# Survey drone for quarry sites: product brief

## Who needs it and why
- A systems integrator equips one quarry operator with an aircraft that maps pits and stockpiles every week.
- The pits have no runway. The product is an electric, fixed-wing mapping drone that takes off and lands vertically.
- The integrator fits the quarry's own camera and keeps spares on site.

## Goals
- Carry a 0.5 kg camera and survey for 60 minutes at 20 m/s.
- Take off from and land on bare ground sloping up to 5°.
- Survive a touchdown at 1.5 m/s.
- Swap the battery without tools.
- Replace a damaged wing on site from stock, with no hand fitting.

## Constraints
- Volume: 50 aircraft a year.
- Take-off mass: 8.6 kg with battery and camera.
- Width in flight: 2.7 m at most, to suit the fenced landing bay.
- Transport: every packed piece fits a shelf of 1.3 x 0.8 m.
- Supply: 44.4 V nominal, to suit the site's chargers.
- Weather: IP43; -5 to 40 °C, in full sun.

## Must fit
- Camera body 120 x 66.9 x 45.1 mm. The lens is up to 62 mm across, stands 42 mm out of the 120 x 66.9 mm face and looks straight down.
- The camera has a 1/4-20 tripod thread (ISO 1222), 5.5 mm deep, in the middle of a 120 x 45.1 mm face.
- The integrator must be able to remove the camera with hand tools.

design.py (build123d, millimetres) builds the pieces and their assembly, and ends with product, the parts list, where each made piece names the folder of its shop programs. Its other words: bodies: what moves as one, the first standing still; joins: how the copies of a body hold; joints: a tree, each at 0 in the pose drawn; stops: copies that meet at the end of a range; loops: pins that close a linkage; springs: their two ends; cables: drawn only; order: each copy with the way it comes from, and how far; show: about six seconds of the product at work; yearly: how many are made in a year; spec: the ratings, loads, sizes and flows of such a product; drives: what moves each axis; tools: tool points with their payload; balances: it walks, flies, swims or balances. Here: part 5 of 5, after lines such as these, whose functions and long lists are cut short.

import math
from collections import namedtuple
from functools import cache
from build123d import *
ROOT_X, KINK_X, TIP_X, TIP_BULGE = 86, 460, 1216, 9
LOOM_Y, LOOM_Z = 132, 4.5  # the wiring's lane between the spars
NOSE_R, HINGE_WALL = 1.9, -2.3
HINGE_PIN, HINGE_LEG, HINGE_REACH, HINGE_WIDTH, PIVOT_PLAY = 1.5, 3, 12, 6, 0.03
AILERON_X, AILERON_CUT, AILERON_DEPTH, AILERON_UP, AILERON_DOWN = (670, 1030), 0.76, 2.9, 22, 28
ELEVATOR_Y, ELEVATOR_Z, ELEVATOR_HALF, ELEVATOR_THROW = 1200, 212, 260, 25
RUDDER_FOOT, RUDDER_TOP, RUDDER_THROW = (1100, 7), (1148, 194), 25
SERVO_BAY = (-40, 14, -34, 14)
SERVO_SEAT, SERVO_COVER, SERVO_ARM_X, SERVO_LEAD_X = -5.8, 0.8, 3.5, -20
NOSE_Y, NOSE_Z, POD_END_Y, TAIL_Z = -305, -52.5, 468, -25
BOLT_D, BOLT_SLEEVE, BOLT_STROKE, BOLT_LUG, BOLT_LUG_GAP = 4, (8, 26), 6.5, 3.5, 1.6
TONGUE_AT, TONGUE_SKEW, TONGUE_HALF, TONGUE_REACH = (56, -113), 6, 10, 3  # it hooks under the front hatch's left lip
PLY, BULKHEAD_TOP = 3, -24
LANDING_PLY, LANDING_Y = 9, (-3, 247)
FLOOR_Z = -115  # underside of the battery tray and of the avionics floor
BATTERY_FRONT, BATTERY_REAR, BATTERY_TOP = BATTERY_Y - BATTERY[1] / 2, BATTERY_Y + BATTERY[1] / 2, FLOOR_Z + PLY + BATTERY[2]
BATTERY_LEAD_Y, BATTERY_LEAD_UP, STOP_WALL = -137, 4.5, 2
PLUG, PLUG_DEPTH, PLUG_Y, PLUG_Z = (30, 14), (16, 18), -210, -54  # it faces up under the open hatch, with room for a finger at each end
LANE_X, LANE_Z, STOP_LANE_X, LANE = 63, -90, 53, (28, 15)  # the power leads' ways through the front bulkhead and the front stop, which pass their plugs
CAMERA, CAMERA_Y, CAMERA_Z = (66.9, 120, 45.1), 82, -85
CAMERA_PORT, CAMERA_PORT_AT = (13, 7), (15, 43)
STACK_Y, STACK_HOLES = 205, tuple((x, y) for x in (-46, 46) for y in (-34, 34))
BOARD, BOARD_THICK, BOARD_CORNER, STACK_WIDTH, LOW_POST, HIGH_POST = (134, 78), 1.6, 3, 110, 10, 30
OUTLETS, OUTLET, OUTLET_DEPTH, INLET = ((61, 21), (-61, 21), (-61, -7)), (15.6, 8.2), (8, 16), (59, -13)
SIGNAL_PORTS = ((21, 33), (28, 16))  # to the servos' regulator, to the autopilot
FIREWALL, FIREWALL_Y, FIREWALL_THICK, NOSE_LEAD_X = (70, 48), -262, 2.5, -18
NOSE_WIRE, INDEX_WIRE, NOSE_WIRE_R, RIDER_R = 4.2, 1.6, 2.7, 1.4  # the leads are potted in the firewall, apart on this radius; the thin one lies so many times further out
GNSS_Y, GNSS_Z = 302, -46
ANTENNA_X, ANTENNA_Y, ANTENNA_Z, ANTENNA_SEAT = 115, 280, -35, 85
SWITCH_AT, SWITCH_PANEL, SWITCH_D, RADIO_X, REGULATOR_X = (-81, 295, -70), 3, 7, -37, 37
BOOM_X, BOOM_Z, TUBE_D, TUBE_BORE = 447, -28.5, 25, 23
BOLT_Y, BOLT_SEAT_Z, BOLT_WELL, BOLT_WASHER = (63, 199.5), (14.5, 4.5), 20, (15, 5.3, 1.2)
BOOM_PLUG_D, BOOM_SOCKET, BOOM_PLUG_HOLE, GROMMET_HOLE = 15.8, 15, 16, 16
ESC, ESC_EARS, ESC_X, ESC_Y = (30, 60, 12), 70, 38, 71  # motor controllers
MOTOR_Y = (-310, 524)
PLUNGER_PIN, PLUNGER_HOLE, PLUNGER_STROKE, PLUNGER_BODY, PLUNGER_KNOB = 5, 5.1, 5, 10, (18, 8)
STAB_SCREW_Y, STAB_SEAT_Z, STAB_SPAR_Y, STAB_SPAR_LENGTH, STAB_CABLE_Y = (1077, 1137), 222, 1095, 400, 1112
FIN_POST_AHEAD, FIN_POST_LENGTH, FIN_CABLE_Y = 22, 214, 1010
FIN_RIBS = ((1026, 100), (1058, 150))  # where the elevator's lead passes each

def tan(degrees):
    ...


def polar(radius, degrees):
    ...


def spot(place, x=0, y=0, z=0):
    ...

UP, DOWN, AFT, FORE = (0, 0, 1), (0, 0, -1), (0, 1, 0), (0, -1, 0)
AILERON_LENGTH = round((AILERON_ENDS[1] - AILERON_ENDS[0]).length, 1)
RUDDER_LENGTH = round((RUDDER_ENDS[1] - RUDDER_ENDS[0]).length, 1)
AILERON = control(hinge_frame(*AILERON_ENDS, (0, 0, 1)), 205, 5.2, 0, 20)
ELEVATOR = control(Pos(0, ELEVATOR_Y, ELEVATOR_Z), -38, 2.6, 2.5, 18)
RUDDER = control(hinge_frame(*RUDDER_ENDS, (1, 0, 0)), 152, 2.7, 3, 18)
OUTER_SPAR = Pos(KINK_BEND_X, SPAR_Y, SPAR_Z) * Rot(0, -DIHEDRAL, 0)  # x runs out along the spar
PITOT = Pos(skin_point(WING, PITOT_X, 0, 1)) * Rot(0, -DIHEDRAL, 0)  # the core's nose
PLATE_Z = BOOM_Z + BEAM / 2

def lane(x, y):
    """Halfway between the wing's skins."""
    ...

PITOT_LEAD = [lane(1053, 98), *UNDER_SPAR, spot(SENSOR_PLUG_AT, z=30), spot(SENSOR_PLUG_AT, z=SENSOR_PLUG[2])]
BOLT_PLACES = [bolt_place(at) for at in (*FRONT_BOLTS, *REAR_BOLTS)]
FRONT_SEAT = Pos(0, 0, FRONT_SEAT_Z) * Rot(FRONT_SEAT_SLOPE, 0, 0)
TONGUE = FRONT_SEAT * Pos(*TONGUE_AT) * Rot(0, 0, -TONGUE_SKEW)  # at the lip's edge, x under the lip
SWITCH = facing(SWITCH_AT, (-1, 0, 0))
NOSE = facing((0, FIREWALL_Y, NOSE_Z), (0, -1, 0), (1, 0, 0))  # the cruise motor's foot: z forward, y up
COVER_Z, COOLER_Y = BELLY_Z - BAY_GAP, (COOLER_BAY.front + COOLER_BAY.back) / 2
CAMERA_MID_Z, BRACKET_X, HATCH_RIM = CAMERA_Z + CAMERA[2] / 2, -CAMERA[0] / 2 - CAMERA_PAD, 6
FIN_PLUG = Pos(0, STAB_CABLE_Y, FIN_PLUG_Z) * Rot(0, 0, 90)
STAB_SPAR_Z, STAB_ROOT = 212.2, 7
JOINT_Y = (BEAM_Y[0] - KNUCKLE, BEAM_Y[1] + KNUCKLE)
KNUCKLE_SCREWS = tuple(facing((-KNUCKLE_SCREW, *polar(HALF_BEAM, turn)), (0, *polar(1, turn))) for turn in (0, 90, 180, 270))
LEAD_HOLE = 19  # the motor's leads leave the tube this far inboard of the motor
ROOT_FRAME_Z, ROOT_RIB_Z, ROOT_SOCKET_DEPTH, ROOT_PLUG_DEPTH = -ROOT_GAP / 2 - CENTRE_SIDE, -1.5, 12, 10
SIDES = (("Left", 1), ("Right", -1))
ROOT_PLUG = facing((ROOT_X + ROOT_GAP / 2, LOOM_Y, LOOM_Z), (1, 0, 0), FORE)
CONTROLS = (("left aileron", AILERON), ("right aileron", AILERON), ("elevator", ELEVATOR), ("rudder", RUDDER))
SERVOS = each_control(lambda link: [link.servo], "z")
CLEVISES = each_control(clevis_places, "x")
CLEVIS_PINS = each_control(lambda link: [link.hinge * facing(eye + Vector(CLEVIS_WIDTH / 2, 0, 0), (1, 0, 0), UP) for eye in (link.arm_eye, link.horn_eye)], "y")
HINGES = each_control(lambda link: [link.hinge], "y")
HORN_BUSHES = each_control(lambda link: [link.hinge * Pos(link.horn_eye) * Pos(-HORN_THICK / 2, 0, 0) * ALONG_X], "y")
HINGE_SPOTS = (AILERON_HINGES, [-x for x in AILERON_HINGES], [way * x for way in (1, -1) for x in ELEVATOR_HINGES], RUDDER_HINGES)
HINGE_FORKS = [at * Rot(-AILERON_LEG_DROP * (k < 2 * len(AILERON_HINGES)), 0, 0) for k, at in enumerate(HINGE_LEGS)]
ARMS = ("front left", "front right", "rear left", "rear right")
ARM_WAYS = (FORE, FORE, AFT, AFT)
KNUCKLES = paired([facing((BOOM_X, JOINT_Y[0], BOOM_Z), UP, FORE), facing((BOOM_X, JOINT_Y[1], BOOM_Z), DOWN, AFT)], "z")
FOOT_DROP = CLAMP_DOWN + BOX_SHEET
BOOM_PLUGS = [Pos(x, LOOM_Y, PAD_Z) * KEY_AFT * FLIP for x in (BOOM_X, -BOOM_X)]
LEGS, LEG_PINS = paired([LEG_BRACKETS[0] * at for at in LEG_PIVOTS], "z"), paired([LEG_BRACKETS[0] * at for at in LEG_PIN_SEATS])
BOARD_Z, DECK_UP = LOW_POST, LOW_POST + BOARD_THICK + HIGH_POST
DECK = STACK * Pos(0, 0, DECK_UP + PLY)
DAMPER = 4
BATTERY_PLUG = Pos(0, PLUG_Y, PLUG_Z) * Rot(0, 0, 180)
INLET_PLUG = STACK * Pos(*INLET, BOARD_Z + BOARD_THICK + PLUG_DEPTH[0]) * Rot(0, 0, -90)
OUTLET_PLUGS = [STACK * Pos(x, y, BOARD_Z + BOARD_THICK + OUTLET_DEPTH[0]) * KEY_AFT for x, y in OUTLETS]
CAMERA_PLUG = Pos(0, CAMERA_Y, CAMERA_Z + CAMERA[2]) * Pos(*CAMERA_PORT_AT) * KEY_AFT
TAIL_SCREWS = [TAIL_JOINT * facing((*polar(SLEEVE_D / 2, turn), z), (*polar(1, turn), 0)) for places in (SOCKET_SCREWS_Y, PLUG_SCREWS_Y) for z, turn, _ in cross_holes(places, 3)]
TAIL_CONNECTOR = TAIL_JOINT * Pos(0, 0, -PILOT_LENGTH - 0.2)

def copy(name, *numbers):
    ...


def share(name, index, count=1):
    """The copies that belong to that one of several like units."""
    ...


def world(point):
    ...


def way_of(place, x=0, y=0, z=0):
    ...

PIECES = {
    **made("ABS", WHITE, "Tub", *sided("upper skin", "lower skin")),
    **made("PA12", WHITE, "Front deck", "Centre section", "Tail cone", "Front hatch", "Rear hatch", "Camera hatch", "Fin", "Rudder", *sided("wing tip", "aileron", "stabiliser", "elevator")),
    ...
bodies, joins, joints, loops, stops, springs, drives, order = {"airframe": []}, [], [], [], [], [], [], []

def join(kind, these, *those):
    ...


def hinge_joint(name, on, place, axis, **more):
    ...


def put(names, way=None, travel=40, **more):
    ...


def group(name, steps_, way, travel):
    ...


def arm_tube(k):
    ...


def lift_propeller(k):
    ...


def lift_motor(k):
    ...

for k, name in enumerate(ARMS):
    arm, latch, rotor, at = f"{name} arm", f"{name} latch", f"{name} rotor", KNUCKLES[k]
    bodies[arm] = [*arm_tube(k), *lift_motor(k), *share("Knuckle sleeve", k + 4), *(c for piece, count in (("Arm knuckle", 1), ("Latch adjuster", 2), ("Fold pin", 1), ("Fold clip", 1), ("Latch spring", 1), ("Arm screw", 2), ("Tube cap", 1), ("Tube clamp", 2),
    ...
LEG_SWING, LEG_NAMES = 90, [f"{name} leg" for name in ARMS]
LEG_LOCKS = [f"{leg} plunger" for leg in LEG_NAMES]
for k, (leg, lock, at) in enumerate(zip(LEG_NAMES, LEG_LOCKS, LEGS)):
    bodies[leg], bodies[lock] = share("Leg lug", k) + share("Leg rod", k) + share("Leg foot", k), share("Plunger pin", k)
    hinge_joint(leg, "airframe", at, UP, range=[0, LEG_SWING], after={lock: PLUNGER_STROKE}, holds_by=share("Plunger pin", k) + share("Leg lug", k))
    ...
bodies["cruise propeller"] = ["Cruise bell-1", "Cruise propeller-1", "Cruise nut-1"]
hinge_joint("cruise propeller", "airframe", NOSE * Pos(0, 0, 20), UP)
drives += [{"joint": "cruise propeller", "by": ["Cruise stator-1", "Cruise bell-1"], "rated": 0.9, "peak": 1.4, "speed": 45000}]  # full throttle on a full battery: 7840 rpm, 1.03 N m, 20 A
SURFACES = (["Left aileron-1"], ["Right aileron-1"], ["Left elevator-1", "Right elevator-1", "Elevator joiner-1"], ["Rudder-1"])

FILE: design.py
CARRIERS = (["Left aileron frame-1"], ["Right aileron frame-1"], ["Left stabiliser-1", "Right stabiliser-1"], ["Fin-1"])
HINGE_NUMBERS = [[sum(map(len, HINGE_SPOTS[:k])) + n + 1 for n in range(len(spots))] for k, spots in enumerate(HINGE_SPOTS)]
THROWS = ([-AILERON_DOWN, AILERON_UP], [-AILERON_DOWN, AILERON_UP], [-ELEVATOR_THROW, ELEVATOR_THROW], [-RUDDER_THROW, RUDDER_THROW])
for k, (name, link) in enumerate(CONTROLS):
    axis = (-1 if name.startswith("right") else 1, 0, 0)  # a positive angle lifts the trailing edge
    bodies[name], bodies[f"{name} servo"] = SURFACES[k] + copy("Hinge fork", *HINGE_NUMBERS[k]) + share("Horn bush", k), share("Servo arm", k)
    bodies[f"{name} pushrod"] = share("Pushrod", k) + [c for piece in ("Pushrod nut", "Clevis", "Clevis pin", "Clevis clip") for c in share(piece, k, 2)]
    middle = Pos({0: AILERON_LENGTH / 2, 1: AILERON_LENGTH / 2, 2: 0, 3: RUDDER_LENGTH / 2}[k], 0, 0)
    hinge_joint(name, "airframe", HINGES[k] * middle, axis, range=THROWS[k])
    hinge_joint(f"{name} servo", "airframe", SERVOS[k], axis)
    hinge_joint(f"{name} pushrod", f"{name} servo", CLEVISES[2 * k], (1, 0, 0))
    loops += [{"between": [f"{name} pushrod", name], "at": world(spot(CLEVISES[2 * k + 1])), "axis": way_of(CLEVISES[2 * k + 1], 1)}]
    drives += [{"joint": name, "by": share("Servo", k) + share("Servo arm", k), "rated": 0.3, "peak": 0.8, "speed": 300}]
    for x, number in zip(HINGE_SPOTS[k], HINGE_NUMBERS[k]):
        half = int(name == "elevator" and x < 0)
        join("glue", copy("Hinge fork", number), [SURFACES[k][half]])
        join("glue", copy("Hinge leg", number), [CARRIERS[k][half]])
    join("glue", share("Horn bush", k), [SURFACES[k][name == "elevator"]])
join("glue", ["Left elevator-1", "Elevator joiner-1"], ["Right elevator-1"])
join("glue", ["Elevator joiner-1"], ["Left elevator-1"])

# Each hatch bolt is drawn by its knob, and a quarter turn keeps it out
for k, (name, at) in enumerate(zip(("front hatch bolt", "rear left hatch bolt", "rear right hatch bolt"), BOLT_PLACES)):
    bodies[name] = share("Hatch bolt", k)
    joints.append({"name": name, "type": "slide", "on": "airframe", "moves": name, "at": world(spot(at)), "axis": way_of(at, z=1), "range": [0, BOLT_STROKE],
                   "holds_by": share("Bolt sleeve", k) + share("Hatch bolt", k)})

# The antennas are stowed under the wing, and swing down and round to stand behind it
for k, (side, sign) in enumerate(SIDES):
    name = f"{side.lower()} antenna"
    bodies[name] = share("Antenna whip", k)
    hinge_joint(name, "airframe", Pos(sign * ANTENNA_X, ANTENNA_Y, ANTENNA_Z), (1, 0, 0), range=[-6, 280], holds_by=share("Antenna base", k) + share("Antenna whip", k))


def servo_steps(k):
    link, sign = CONTROLS[k][1], -1 if k == 1 else 1
    x, y, z = way_of(link.servo, z=-1)
    out, rod_name = (sign * x, y, z), f"{CONTROLS[k][0]} linkage"
    ends = [(n + 1, way_of(CLEVISES[n], y=-1)) for n in (2 * k, 2 * k + 1)]
    linkage = [put(share("Pushrod", k)), *(put(copy(piece, n), way, 15) for piece in ("Pushrod nut", "Clevis") for n, way in ends)]
    return [put(share("Servo", k) + share("Servo arm", k), out), put(share("Servo screw", k, 2), out), put(share("Servo cover", k), out), put(share("Cover screw", k, 4), out),
            *group(rod_name, linkage, out, 30), put(share("Clevis pin", k, 2), way_of(CLEVIS_PINS[2 * k], z=1), 10), put(share("Clevis clip", k, 2), way_of(CLEVIS_PINS[2 * k], -1), 10)]


def hinge_steps(k):
    """Fits the horn's bush and the hinges to a control surface."""
    numbers = HINGE_NUMBERS[k]
    return [put(share("Horn bush", k), way_of(HORN_BUSHES[k], z=1), 5), *(put(copy("Hinge fork", n) + copy("Hinge leg", n), way_of(HINGE_FORKS[n - 1], y=-1), 20) for n in numbers)]


def wing_steps(k):
    """The shell is bonded at 20 C. The spars are bonded in the boom rib and the lattice's face beside it, and waxed where they pass the other seats."""
    side, sign = SIDES[k]
    out, inward, flip = (sign, 0, 0), (-sign, 0, 0), lambda v: (sign * v[0], v[1], v[2])
    along = flip(way_of(OUTER_SPAR, 1))
    piece = lambda name: copy(f"{side} {name}")
    inner, middle, outer = share("Inner lattice", k), piece("middle lattice"), piece("outer lattice")
    spars, bushes = share("Inner spar", k) + share("Rear spar", k), share("Front boom bush", k) + share("Rear boom bush", k)
    frame = [*piece("root rib"), *inner, *share("Boom rib", k), *middle, *outer, *piece("wing tip"), *piece("aileron frame")]
    join("glue", spars, share("Boom rib", k))
    join("glue", share("Dihedral joiner", k), share("Inner spar", k), share("Outer spar", k))
    join("glue", middle, outer, share("Rear spar", k))
    join("glue", piece("upper skin") + piece("lower skin"), frame)
    join("glue", piece("upper skin"), piece("lower skin"))
    join("glue", share("Root plug", k) + share("Root gasket", k), piece("root rib"))
    join("glue", share("Boom socket", k) + share("Joiner pin", k) + bushes, share("Boom rib", k))
    join("press", share("Lock insert", k), piece("root rib"))  # knurled and melted in
    under, inboard = way_of(PITOT, z=-1), way_of(PITOT, -1)
    air_data = [put(["Pitot socket-1"]), put(copy("Pitot hose", 1, 2), inboard, 10), put(["Airspeed sensor-1"], inboard, 10), put(["Sensor plug-1"], inboard, 10)]
    probe = [*group("air data unit", air_data, under, 25), put(["Pitot probe-1"], FORE, 30), put(["Sensor cover-1"], under, 10), put(copy("Cover screw", 17, 18), under, 15)] if k == 0 else []
    return [put(share("Boom rib", k)), put(share("Boom socket", k), DOWN, 20), put(spars, inward, 40), put(inner, inward, 360),
            put(piece("root rib"), inward, 30), put(share("Root plug", k), inward, 20), put(share("Root gasket", k), inward, 20), put(share("Lock insert", k), DOWN, 10),
            put(share("Dihedral joiner", k), out, 70), put(share("Joiner pin", k), UP, 35), put(share("Outer spar", k), along, 70), put(middle, along, 770), put(outer, along, 410),
            put(piece("wing tip"), along, 30), put(piece("aileron frame"), flip(way_of(AILERON.hinge, z=-1)), 40), put(piece("lower skin"), DOWN, 60), put(piece("upper skin"), UP, 60),
            put(bushes, DOWN, 35), *probe, *group(f"{side.lower()} aileron unit", [put(piece("aileron")), *hinge_steps(k)], flip(way_of(AILERON.hinge, y=1)), 80), *servo_steps(k)]


def arm_steps(k):
    way = ARM_WAYS[k]
    drive = [put(share("Motor plate", k)), put(share("Motor sleeve", k), UP, 10), put(lift_motor(k) + share("Lift bell", k), DOWN), put(share("Lift motor screw", k, 4), UP, 10)]
    return [put(share("Arm knuckle", k)), put(share("Latch adjuster", k, 2), way, 55), put(share("Knuckle sleeve", k + 4), way, 55), put(arm_tube(k), way), put(share("Arm screw", k, 2), UP, 10), put(share("Tube clamp", k, 2), way, 70), put(share("Tube cap", k), way, 10),
            *group(f"{ARMS[k]} drive", drive, DOWN, 30), put(share("Clamp screw", k, 4), DOWN), put(share("Box lid", k), UP, 10)]


def gear_steps(k):
    """The legs are pinned in their bracket, which is then bonded and riveted to the beam."""
    side, sign = SIDES[k]
    inward, rivets, gear = (-sign, 0, 0), share("Bracket rivet", k, 4), [put(share("Leg bracket", k))]
    join("glue", share("Leg bracket", k), share("Boom beam", k))
    join("stake", rivets, share("Boom beam", k))
    for end in (k, k + 2):
        leg = [put(share("Leg lug", end)), put(share("Leg rod", end), inward), put(share("Leg foot", end), inward, 20)]
        gear += [*group(f"{LEG_NAMES[end]} unit", leg, inward, 30), put(share("Leg pin", end), way_of(LEG_PINS[end], z=-1), 22)]
    return [*group(f"{side.lower()} landing gear", gear, DOWN, 20), put(rivets[:2], (sign, 0, 0), 10), put(rivets[2:], inward, 10),
            *(put(share("Plunger body", end) + share("Plunger pin", end), (sign, 0, 0), 15) for end in (k, k + 2))]


def boom_steps(k):
    sign, ends = SIDES[k][1], (k, k + 2)
    join("stake", copy("Rivet nut", k + 1, k + 3), share("Boom beam", k))
    join("glue", share("Boom beam", k), share("Boom plate", k), share("Boom plug", k))
    join("snap", copy("Grommet", k + 1, k + 3), share("Boom beam", k))
    work = [put(share("Boom beam", k)), put(share("Boom plate", k), UP, 10), put(copy("Rivet nut", k + 1, k + 3), UP, 20), put(share("Boom plug", k), UP, 20),
            put(copy("Grommet", k + 1), (sign, 0, 0), 10), put(copy("Grommet", k + 3), (-sign, 0, 0), 10), *gear_steps(k)]
    for end in ends:
        work += [put(share("Boom knuckle", end), ARM_WAYS[end], 30), put(share("Knuckle sleeve", end), ARM_WAYS[end], 40),
                 *(put([c], way_of(KNUCKLES[end] * at, z=1), 10) for c, at in zip(share("Knuckle screw", end, 4), KNUCKLE_SCREWS)),
                 put(share("Motor controller", end), DOWN, 30), put(share("Controller screw", end, 2), UP, 15), put(share("Controller nut", end, 2), DOWN, 10),
                 *group(f"{ARMS[end]} arm unit", arm_steps(end), ARM_WAYS[end], 30), put(share("Fold pin", end), UP, 30), put(share("Fold clip", end), (sign, 0, 0), 10),
                 put(share("Latch spring", end), (-sign, 0, 0), 12), put(share("Latch", end), (-sign, 0, 0), 12), put(share("Latch pin", end), UP, 30), put(share("Latch clip", end), (-sign, 0, 0), 10)]
    return work


nose = [put(["Motor mount-1"]), put(["Firewall-1"], AFT, 60), put(copy("Firewall screw", 1, 2, 3, 4), AFT, 20), put(["Nose sleeve-1"], AFT, 15),
        put(["Cruise stator-1", "Cruise winding-1", *copy("Cruise bearing", 1, 2), "Cruise bell-1"], FORE, 60), put(copy("Cruise motor screw", 1, 2, 3, 4), AFT, 20), put(["Nose potting-1"], in_place="poured")]
cooler = [put(["Cooling panel-1"]), put(["Panel gasket-1", "Motor controller-5"], UP, 10), put(share("Controller screw", 4, 2), DOWN, 15), put(share("Controller nut", 4, 2), UP, 10)]
four = lambda name: copy(name, 1, 2, 3, 4)
avionics = [put(["Avionics floor-1"]), put(four("Low spacer"), UP, 10), put(four("Floor screw"), DOWN, 10),
            *group("board", [put(["Power board-1"]), put(["Inlet socket-1", *copy("Outlet socket", 1, 2, 3)], UP, 10)], UP, 10), put(four("High spacer"), UP, 10),
            put(["Avionics deck-1"], UP, 10), put(four("Deck screw"), UP, 10), put(four("Damper"), UP, 10), put(["Autopilot-1", "Radio-1", "Servo regulator-1"], UP, 10)]
cone = [put(["Tail cone-1"]), put(["Arming switch-1"], (1, 0, 0), 12), put(["Switch nut-1"], (-1, 0, 0), 10), put(["Satellite receiver-1"], UP),
        *(put(share("Static port", k), (sign, 0, 0), 10) for k, (_, sign) in enumerate(SIDES)), put(["Drain plug-3"], DOWN, 10),
        put(["Tail stub-1"], AFT, 120), put(["Tube liner-1"], AFT, 25), put(["Tail socket-1"], AFT), put(["Tail connector socket-1"], AFT),
        *(put([f"Tail screw-{k + 1}"], way_of(TAIL_SCREWS[k], z=1), 10) for k in range(4))]
centre = [put(["Centre section-1"]), *(put(share("Root socket", k) + share("Root socket frame", k), (-sign, 0, 0), 10) for k, (_, sign) in enumerate(SIDES)),
          put(["Main joiner-1", "Rear joiner-1"], (1, 0, 0), 450), put(["Joiner pin-3"], DOWN, 35)]
elevator = [put(["Left elevator-1"]), put(["Elevator joiner-1"], (-1, 0, 0)), put(["Right elevator-1"], (-1, 0, 0)), *hinge_steps(2)]
stabiliser = [put(["Left stabiliser-1"]), put(["Stabiliser spar-1"], (-1, 0, 0), 210), put(["Right stabiliser-1"], (-1, 0, 0), 210), *group("elevator unit", elevator, AFT, 80),
              put(["Stabiliser plug-1"], DOWN, 10), *servo_steps(2)]
up_hinge = way_of(RUDDER.hinge, -1)
tail = [put(["Tail plug-1"]), put(["Tail key-1"], FORE, 25), put(["Tail connector plug-1"], FORE, 20), put(["Tail collar-1"], AFT, 60),
        *group("lined tube", [put(["Tail tube-1"]), put(["Tube liner-2"], FORE, 30)], AFT, 45),
        *(put([f"Tail screw-{k + 1}"], way_of(TAIL_SCREWS[k], z=1), 10) for k in range(4, 8)), put(["Fin-1"], AFT, 260), put(["Tube cap-5"], AFT, 10), put(["Fin post-1"], up_hinge, 220),
        put([*copy("Fin insert", 1, 2), "Fin socket-1"], UP, 15), {"group": "rudder unit", "steps": [put(["Rudder-1"]), *hinge_steps(3)]},
        put(["@rudder unit"], path=[way_of(RUDDER.hinge, y=HINGE_REACH + HINGE_WALL + 0.1), [0, 80, 0]]), *servo_steps(3)]
payload = [put(["Camera hatch-1"]), put(["Belly gasket-1"], UP, 95), put(["Camera window-1"], UP, 10), put(["Camera pad-1"], (1, 0, 0), 10), put(["Camera-1"], (1, 0, 0), 80), put(["Tripod screw-1"], (-1, 0, 0), 15),
           put(["Camera plug-1"], UP, 10)]
SEAT_UP, CAMERA_SPACERS, PANEL_SPACERS = way_of(FRONT_SEAT, z=1), share("Belly spacer", 0, 6), copy("Belly spacer", 7, 8, 9, 10)
HATCH_TILT = {"at": world(spot(TONGUE, 2.5, 0, 8)), "axis": way_of(TONGUE, y=1), "angle": 6}
order += [put(["Tub-1"]), put(four("Belly pad") + copy("Drain plug", 1, 2), DOWN, 10), put(["Panel frame-1", "Front battery stop-1", "Front bulkhead-1", "Bulkhead-1"], UP, 140),
          put(PANEL_SPACERS, UP, 10), *group("cooler", cooler, DOWN, 20), put(copy("Belly screw", 7, 8, 9, 10), DOWN, 10),
          put(["Battery tray-1"], UP, 130), put(["Landing frame-1"], path=[[0, LANDING_PLY + 2, 0], [0, 0, 140]]), put(["Camera frame-1", "Rear battery stop-1", "Battery socket-1"], UP, 140), put(CAMERA_SPACERS, UP, 10),
          *group("avionics", avionics, AFT, 120), put(["Landing frame-2"], AFT, 30), put(["Inlet plug-1", *copy("Outlet plug", 1, 2, 3)], UP, 20),
          *group("nose drive", nose, UP, 90), *group("tail cone unit", cone, AFT, 30),
          *group("centre unit", centre, UP, 40),
          put(["Front deck-1"], UP, 50), put(["Hatch spring-1"], SEAT_UP, 20), put(copy("Hatch spring", 2, 3), UP, 50), put(["Front gasket-1", "Rear gasket-1"], UP, 50)]
for k, (side, sign) in enumerate(SIDES):
    order += [put(share("Bolt sleeve", k + 1) + share("Hatch bolt", k + 1), (sign, 0, 0), 35), put(share("Antenna base", k) + share("Antenna whip", k), (sign, 0, 0), 20),
              put(share("Antenna nut", k), path=[[-30 * sign, 0, 0], [0, 0, 60]]), *group(f"{side.lower()} wing", wing_steps(k), (sign, 0, 0), 280), put(share("Lock screw", k), DOWN, 15), *group(f"{side.lower()} boom", boom_steps(k), DOWN, 40),
              put(copy("Boom washer", k + 1, k + 3), UP, 20), put(share("Front boom screw", k) + share("Rear boom screw", k), UP, 50)]
order += [*group("tail", tail, AFT, 30), put(["Collar lock screw-1"], DOWN, 10), *group("stabiliser", stabiliser, UP, 30), put(copy("Stabiliser washer", 1, 2), UP, 10), put(copy("Stabiliser screw", 1, 2), UP),
          *group("payload", payload, DOWN, 110), put(share("Belly screw", 0, 6), DOWN, 10), *group("pack", [put(["Battery-1"]), put(["Lifting loop-1"], UP, 80)], UP, 130),
          put(copy("Battery strap", 1, 2), in_place="threaded"), put(["Battery plug-1"], UP, 60),
          put(["Front hatch-1"], turn=HATCH_TILT, path=[[-TONGUE_REACH, 0, 0], [0, 0, 40]]), put(["Bolt sleeve-1", "Hatch bolt-1"], (-1, 0, 0), 35),
          put(["Rear hatch-1"], UP, 50, aside={f"Hatch bolt-{k + 2}": [sign * BOLT_STROKE, 0, 0] for k, (_, sign) in enumerate(SIDES)}),
          put([c for k in range(4) for c in lift_propeller(k)], DOWN, 30), put(four("Lift nut"), DOWN, 15), put(["Cruise propeller-1"], FORE), put(["Cruise nut-1"], FORE, 20)]

join("glue", ["Tub-1"], ["Front deck-1", "Centre section-1", "Tail cone-1", "Motor mount-1", "Front battery stop-1", "Front bulkhead-1", "Camera frame-1", "Panel frame-1", "Bulkhead-1"], copy("Landing frame", 1, 2),
     four("Belly pad"), copy("Drain plug", 1, 2))
join("glue", ["Camera frame-1"], CAMERA_SPACERS)
join("glue", ["Panel frame-1"], PANEL_SPACERS)
join("glue", ["Cooling panel-1"], ["Panel gasket-1"])
join("glue", ["Centre section-1"], ["Main joiner-1", "Rear joiner-1", "Joiner pin-3"])
join("glue", ["Front deck-1"], ["Motor mount-1", "Centre section-1", "Front gasket-1", "Bolt sleeve-1", "Hatch spring-1"])
join("glue", ["Centre section-1"], ["Tail cone-1", "Rear gasket-1"], copy("Hatch spring", 2, 3), copy("Root socket frame", 1, 2))
join("glue", ["Tail cone-1"], ["Rear gasket-1", "Satellite receiver-1", "Tail stub-1", "Drain plug-3"], copy("Bolt sleeve", 2, 3), copy("Static port", 1, 2))
join("glue", ["Battery tray-1"], ["Front battery stop-1", "Rear battery stop-1", "Front bulkhead-1", "Landing frame-1"])
join("glue", ["Lifting loop-1"], ["Battery-1"])
join("tie", copy("Battery strap", 1, 2), ["Battery-1", "Battery tray-1"])  # closed by hook and loop
join("glue", ["Battery socket-1"], ["Front battery stop-1"])
join("glue", ["Nose sleeve-1"], ["Firewall-1", "Nose potting-1"])
for plug, socket in (("Battery plug-1", "Battery socket-1"), ("Inlet plug-1", "Inlet socket-1"), ("Camera plug-1", "Camera-1"), ("Sensor plug-1", "Airspeed sensor-1"),
                     *zip(copy("Outlet plug", 1, 2, 3), copy("Outlet socket", 1, 2, 3))):
    join("press", [plug], [socket])  # held by its sprung contacts and pulled by hand
join("solder", ["Inlet socket-1", *copy("Outlet socket", 1, 2, 3)], ["Power board-1"])
join("glue", ["Avionics floor-1"], ["Bulkhead-1", "Landing frame-2"])
join("glue", ["Avionics deck-1"], four("Damper"), ["Radio-1", "Servo regulator-1"])  # dampers, radio, regulator, receiver, airspeed sensor, gaskets and pads stick by adhesive tape and peel off
join("glue", ["Autopilot-1"], four("Damper"))
join("glue", ["Camera hatch-1"], ["Camera window-1", "Camera pad-1", "Belly gasket-1"])
join("glue", ["Airspeed sensor-1", "Pitot socket-1"], ["Left outer lattice-1"])
join("press", copy("Pitot hose", 1, 2), ["Airspeed sensor-1", "Pitot socket-1"])
join("glue", ["Tail socket-1"], ["Tail stub-1", "Tail connector socket-1"])
join("glue", ["Tail plug-1"], ["Tail tube-1", "Tail connector plug-1"])
join("glue", ["Tail key-1"], ["Tail plug-1"])
join("glue", ["Tube liner-1"], ["Tail stub-1"])
join("glue", ["Tube liner-2"], ["Tail tube-1"])
join("glue", ["Tail tube-1"], ["Fin-1", "Tube cap-5"])
join("glue", ["Fin post-1", "Fin socket-1"], ["Fin-1"])
join("press", copy("Fin insert", 1, 2), ["Fin-1"])  # knurled and melted in
join("glue", ["Stabiliser spar-1", "Stabiliser plug-1"], ["Left stabiliser-1", "Right stabiliser-1"])
join("glue", ["Left stabiliser-1"], ["Right stabiliser-1"])

# Supply rails
#   44.4 V, 115 A with all five drives at their peak (32 A in hover): battery with its 150 A fuse, 150 A anti-spark plug, keyed 150 A inlet and shunts on the power board,
#     then one pair to each wing (47 A, the limit set in its two controllers) and one to the nose (21 A), each by a 60 A plug.
#     Each wing's pair passes the root and boom connectors and feeds two motor controllers; each controller drives its motor by three phase wires.
#   6 V, 10 A: regulator on a fused outlet of the power board, to the autopilot's servo rail; four servos (6.4 A when all start at once), each by its three-core lead.
#   5 V, 2.5 A: fused step-down converter with a 5 A coil on the power board, to the autopilot, which feeds radio, satellite receiver, airspeed sensor and camera (2 A in all), and reads the shunts.
# Signals: the autopilot sends a throttle pulse to each controller, a position pulse to each servo and the trigger to the camera; the index sensor's lead runs with the nose's phases.
#   A root connector's ten signal contacts take the boom's three cores, the aileron's three and, on the left, the airspeed sensor's four.
# Stopping: the arming switch or the radio's kill command takes all five throttle pulses away; pulling the battery plug cuts every rail.
cables = []
MAINS, WING_WIRE, BOOM_WIRE = 6.3, 4.5, 3.2  # over the insulation: 8.4, 4 and 2 mm2 of copper; the nose's wires have 3.5
POWER, PHASES, SIGNAL, SERVO_LEAD = ("#c0281e plastic", "black plastic"), ("#c0281e plastic", "#e0b000 plastic", "black plastic"), ("#9a9a9c plastic",), ("#d86a1a plastic",)


def loom(d, wires, *corners, sign=1, roll=(0, 0), arm=None, rider=None, spread=None, toward=None):
    """Wires side by side along straight runs with round corners, rolled so far at each end. Past a folding joint, arm gives (first corner, body).
    rider: the diameter of a thin lead that lies in the groove between two of three wires. spread: their radius, if they don't touch. toward: the side on which the red wire ends."""
    corners = [Vector(sign * p.X, p.Y, p.Z) for p in map(Vector, corners)]
    ways = [(b - a).normalized() for a, b in zip(corners, corners[1:])]
    spread = spread or (d / 2 / math.sin(math.pi / len(wires)) + 0.02 if len(wires) > 1 else 0)
    across = min((Vector(UP), Vector(1, 0, 0)), key=lambda v: abs(v.dot(ways[0])))
    across = (across - ways[0] * across.dot(ways[0])).normalized()
    stations = [(0, corners[0], ways[0], across)]
    for k, (a, b) in enumerate(zip(ways, ways[1:]), 1):
        run = (3.3 * d + spread) * tan(a.get_angle(b) / 2)
        stations.append((k, corners[k] - a * run, a, across))
        across = across.rotate(Axis((0, 0, 0), a.cross(b)), a.get_angle(b))
        stations.append((k, corners[k] + b * run, b, across))
    stations.append((len(ways), corners[-1], ways[-1], across))
    if toward:
        turn = math.degrees(math.atan2(ways[-1].cross(across).dot(Vector(toward)), across.dot(Vector(toward))))
        roll = (roll[0], roll[0] + (turn - roll[0] + 180) % 360 - 180)
    strands = [(n, spread, d, finish) for n, finish in enumerate(wires)] + ([(0.5, RIDER_R * spread, rider, *SIGNAL)] if rider else [])
    for n, out, size, finish in strands:
        through = []
        for k, at, way, side in stations:
            u, v = polar(out, 360 * n / len(wires) + roll[0] + (roll[1] - roll[0]) * k / len(ways))
            through.append([arm[1] if arm and k >= arm[0] else "airframe", world(at + side * u + way.cross(side) * v), [round(c, 4) for c in way]])
        cables.append({"d": size, "finish": finish, "through": through})


def servo_lead(link, ahead):
    return [spot(link.servo, SERVO_LEAD_X, y) for y in (SERVO_BAY[2] - ahead, -25)]


BOARD_TOP = FLOOR_Z + PLY + BOARD_Z + BOARD_THICK
PORT_Z, INLET_TOP, OUTLET_TOPS = BOARD_TOP + 3, spot(INLET_PLUG, z=PLUG_DEPTH[1]), [spot(at, z=OUTLET_DEPTH[1]) for at in OUTLET_PLUGS]
PILOT_Z = spot(DECK).Z + DAMPER + 6
PILOT_FRONT, PILOT_REAR, PILOT_SIDE, PILOT_PORT_Y = STACK_Y - 36, STACK_Y + 36, 22, 27
ESC_Z, ESC_REAR, LEAD_Z = PLATE_Z - ESC[2] / 2, ESC_Y + ESC[1] / 2, BATTERY_TOP + BATTERY_LEAD_UP
NOSE_ESC_X, NOSE_ESC_Z = -ESC[1] / 2, COVER_Z + 9
SLACK = ((58, 0), (71, 10), (97, -10), (123, 10), (149, -10), (175, 10), (188, 0))  # along and across each arm: the 15 that its leads need when it folds

loom(MAINS, POWER, (0, BATTERY_LEAD_Y, LEAD_Z), (0, PLUG_Y, LEAD_Z), spot(BATTERY_PLUG, z=PLUG_DEPTH[1]), roll=(90, 90), toward=way_of(BATTERY_PLUG, 1))
loom(MAINS, POWER, spot(BATTERY_PLUG, z=-PLUG_DEPTH[0]), (0, PLUG_Y, -94.5), (STOP_LANE_X, PLUG_Y, -94.5), (STOP_LANE_X + 1, -170, -92), (LANE_X, -120, LANE_Z), (LANE_X - 1, 50, LANE_Z),
     (INLET_TOP.X, 140, -42), (INLET_TOP.X, INLET_TOP.Y, -42), INLET_TOP, roll=(180, 180), toward=way_of(INLET_PLUG, 1))
NOSE_OUTLET = OUTLET_TOPS[2]
loom(NOSE_WIRE, POWER, NOSE_OUTLET, (NOSE_OUTLET.X, NOSE_OUTLET.Y, -57), (-LANE_X + 2, 140, -57), (-LANE_X, 50, PORT_Z), (-LANE_X, 12, PORT_Z), (-LANE_X + 1, COOLER_Y + 16, -119), (NOSE_ESC_X, COOLER_Y + 9, NOSE_ESC_Z),
     roll=(90, 0))
loom(1.6, SIGNAL, (-PILOT_SIDE, 174, PILOT_Z), (-50, 174, PILOT_Z), (-50, 110, PILOT_Z), (-56, 10, -92), (-55, -10, -120), (-20, -10, -122), (-20, COOLER_Y + ESC[0] / 2, NOSE_ESC_Z))
loom(NOSE_WIRE, PHASES, (NOSE_ESC_X, COOLER_Y - 9, NOSE_ESC_Z), (-LANE_X + 2, COOLER_Y - 13, -119), (-LANE_X, -86, -92), (-LANE_X, -130, -92), (-STOP_LANE_X - 1, -180, -90), (-STOP_LANE_X + 2, -204, -86),
     (NOSE_LEAD_X, -238, NOSE_Z), (NOSE_LEAD_X, FIREWALL_Y - 5, NOSE_Z), rider=INDEX_WIRE, spread=NOSE_WIRE_R, toward=way_of(NOSE, 1))
for (x, y), aft, end in zip(SIGNAL_PORTS, (262, 258), ((REGULATOR_X, STACK_Y + 25), (18, PILOT_REAR))):  # 44.4 V to the regulator; 5 V with the voltage and current readings
    loom(2.4, SIGNAL, (x, STACK_Y + y, PORT_Z), (x, STACK_Y + y, -80), (x, aft, -80), (end[0], aft, PILOT_Z), (*end, PILOT_Z))
loom(2.4, POWER, (REGULATOR_X + 3, STACK_Y - 25, PILOT_Z), (REGULATOR_X + 3, 152, PILOT_Z), (16, 152, PILOT_Z), (16, PILOT_FRONT, PILOT_Z))
loom(2, SIGNAL, spot(SWITCH, z=-SWITCH_PANEL - 14), (-18, *SWITCH_AT[1:]), (-18, 260, SWITCH_AT[2]), (-18, 250, PILOT_Z), (-18, PILOT_REAR, PILOT_Z))

# The camera's lead lies in a loop, long enough to lay the hatch beside the pod and unplug it there
CAMERA_LEAD = spot(CAMERA_PLUG, -CAMERA_PORT[0] / 2, z=4)
loom(2.4, SIGNAL, (-8, PILOT_FRONT, PILOT_Z), (-8, 151, PILOT_Z), (-12, 149, CAMERA_LEAD.Z), (-12, 30, CAMERA_LEAD.Z), (CAMERA_LEAD.X, 30, CAMERA_LEAD.Z), CAMERA_LEAD)
loom(2.4, SIGNAL, (-12, PILOT_REAR, PILOT_Z), (-12, 258, PILOT_Z), (-12, 270, GNSS_Z + 5), (-12, GNSS_Y - 20.8, GNSS_Z + 5))
loom(1.6, SIGNAL, (-PILOT_SIDE, 237, PILOT_Z), (-29, 237, PILOT_Z), (-29, 230, PILOT_Z - 2))
loom(1.8, ("black plastic",), (-43, 230, -58), (-43, 266, -58), (-60, ANTENNA_Y, ANTENNA_Z), (9 - ANTENNA_SEAT, ANTENNA_Y, ANTENNA_Z))
loom(1.8, ("black plastic",), (-37, 230, -58), (-37, 268, -60), (48, 268, -60), (60, ANTENNA_Y, ANTENNA_Z), (ANTENNA_SEAT - 9, ANTENNA_Y, ANTENNA_Z))
loom(3, SIGNAL, (0, STACK_Y + PILOT_PORT_Y, PILOT_Z + 2), (0, STACK_Y + PILOT_PORT_Y, -37), (0, 258, -37), (42, 272, -36), (42, 320, -34), (0, 334, TAIL_Z), (0, 370, TAIL_Z), spot(TAIL_CONNECTOR, z=-10))
TAIL_LEADS = spot(TAIL_CONNECTOR, z=12).Y
loom(2.2, SERVO_LEAD, (0, TAIL_LEADS, TAIL_Z - 2), (0, FIN_CABLE_Y + 2, TAIL_Z - 2), (0, FIN_CABLE_Y + 2, 20), *servo_lead(RUDDER, 10))
loom(2.2, SERVO_LEAD, (0, TAIL_LEADS, TAIL_Z + 1), (0, FIN_CABLE_Y - 1.5, TAIL_Z + 1), (0, FIN_CABLE_Y - 1.5, 40), *((0, y, z) for y, z in FIN_RIBS), (0, STAB_CABLE_Y, 178), spot(FIN_PLUG, z=-8))
loom(2.2, SERVO_LEAD, spot(FIN_PLUG, z=5), (0, STAB_CABLE_Y, STAB_SPAR_Z), *servo_lead(ELEVATOR, 8))
for k, (side, sign) in enumerate(SIDES):
    inner, outer, power_y, signal_y = spot(ROOT_PLUG, z=-ROOT_SOCKET_DEPTH).X, spot(ROOT_PLUG, z=ROOT_PLUG_DEPTH).X, LOOM_Y - 3, LOOM_Y + 6
    outlet = OUTLET_TOPS[0]
    loom(WING_WIRE, POWER, outlet, (outlet.X, outlet.Y, -43), (45, 205, -43), (45, 148, -43), (52, power_y, -26), (55, power_y, LOOM_Z), (inner, power_y, LOOM_Z), sign=sign, roll=(90, 90), toward=FORE)
    loom(3, SIGNAL, (13, STACK_Y - PILOT_PORT_Y, PILOT_Z + 2), (13, STACK_Y - PILOT_PORT_Y, -16), (36, signal_y, -14), (52, signal_y, LOOM_Z), (inner, signal_y, LOOM_Z), sign=sign)
    socket_top = spot(BOOM_PLUGS[0], z=-BOOM_SOCKET).Z
    loom(WING_WIRE, POWER, (outer, power_y, LOOM_Z), (410, power_y, LOOM_Z + 2), (BOOM_X - 13, power_y + 1, 10), (BOOM_X - 1, power_y + 1, socket_top), sign=sign, roll=(90 * sign,) * 2)
    loom(2, SIGNAL, (outer, signal_y, LOOM_Z), (410, signal_y - 1, LOOM_Z + 1), (BOOM_X - 10, signal_y - 1, 8), (BOOM_X - 1, signal_y - 1, socket_top), sign=sign)
    loom(2.2, SERVO_LEAD, (outer, LOOM_Y + 10, LOOM_Z), (BOOM_X + 20, LOOM_Y + 10, 6), lane(660, 128), lane(800, 118), lane(828, 114), lane(840, 104), *servo_lead(AILERON, 9), sign=sign)
    if sign > 0:
        loom(2, SIGNAL, (outer, LOOM_Y - 10, LOOM_Z), (BOOM_X + 20, LOOM_Y - 10, 6), lane(660, 120), lane(800, 113), lane(828, 112), lane(838, 98), *PITOT_LEAD)
    for end, way in ((k, -1), (k + 2, 1)):  # the inboard controller drives the front motor, the outboard one the rear
        across = lambda v: BOOM_X + way * v
        plug_foot, high, low, motor_y = spot(BOOM_PLUGS[0], z=8).Z, BOOM_Z + 3.2, BOOM_Z - 3.2, MOTOR_Y[end // 2] - way * LEAD_HOLE
        loom(BOOM_WIRE, POWER, (across(2), LOOM_Y, plug_foot), (across(8), LOOM_Y, high), (across(ESC_X - 10), LOOM_Y, high), (across(ESC_X - 10), ESC_REAR, ESC_Z - 2), sign=sign, roll=(90, 90))
        loom(1.4, SIGNAL, (across(2), LOOM_Y - 5, plug_foot), (across(5), LOOM_Y - 5, BOOM_Z), (across(30), LOOM_Y - 5, BOOM_Z), (across(ESC_X - 2), ESC_REAR, BOOM_Z + 2), sign=sign)
        loom(BOOM_WIRE, PHASES, (across(ESC_X + 10), ESC_REAR, ESC_Z - 2), (across(ESC_X + 10), LOOM_Y, low), (BOOM_X, LOOM_Y, low), (BOOM_X, BOLT_Y[end // 2] + way * 6, BOOM_Z - 5.5),
             (BOOM_X, JOINT_Y[end // 2] - way * 40, BOOM_Z), *((BOOM_X + v, JOINT_Y[end // 2] + way * u, BOOM_Z) for u, v in SLACK), (BOOM_X, motor_y, high), (BOOM_X, motor_y, BOOM_Z - FOOT_DROP - 5.5),
             sign=sign, arm=(5, f"{ARMS[end]} arm"))

ROTORS = [f"{name} rotor" for name in ARMS]
product = {
    "name": "VTOL fixed-wing mapping drone, 2.4 m span",
    "yearly": 50,
    "pieces": PIECES,
    "bodies": bodies,
    "joins": joins,
    "joints": joints,
    "stops": stops,
    "loops": loops,
    "springs": springs,
    "drives": drives,
    "tools": [{"on": "Camera hatch-1", "at": world((0, CAMERA_Y, CAMERA_MID_Z)), "payload_kg": 0.5}],
    "balances": True,
    "cables": cables,
    "order": order,
    "show": [
        {"move": {name: PLUNGER_STROKE for name in LEG_LOCKS}, "seconds": 0.1},
        {"move": {name: LEG_SWING for name in LEG_NAMES}, "seconds": 0.6},
        {"move": {name: 0 for name in LEG_LOCKS}, "seconds": 0.1},
        {"move": {name: 1440 for name in ROTORS}, "seconds": 1.5, "steady": True},
        {"move": {**{name: 2520 for name in ROTORS}, "cruise propeller": 1080, "elevator": 15}, "seconds": 1.2, "steady": True},
        {"move": {"cruise propeller": 2160, "left aileron": 20, "right aileron": -25, "rudder": 22, "elevator": -20}, "seconds": 1.1, "steady": True},
        {"move": {"cruise propeller": 3240, "left aileron": -25, "right aileron": 20, "rudder": -22, "elevator": 22}, "seconds": 1.1, "steady": True},
        {"move": {**{name: 3600 for name in ROTORS}, "cruise propeller": 3600, "left aileron": 0, "right aileron": 0, "rudder": 0, "elevator": 0}, "seconds": 1.2, "steady": True},
    ],
    "spec": {"size": [2 * TIP_X, None, None], "grams": 8600, "volts": 44.4, "ip": 43},
}
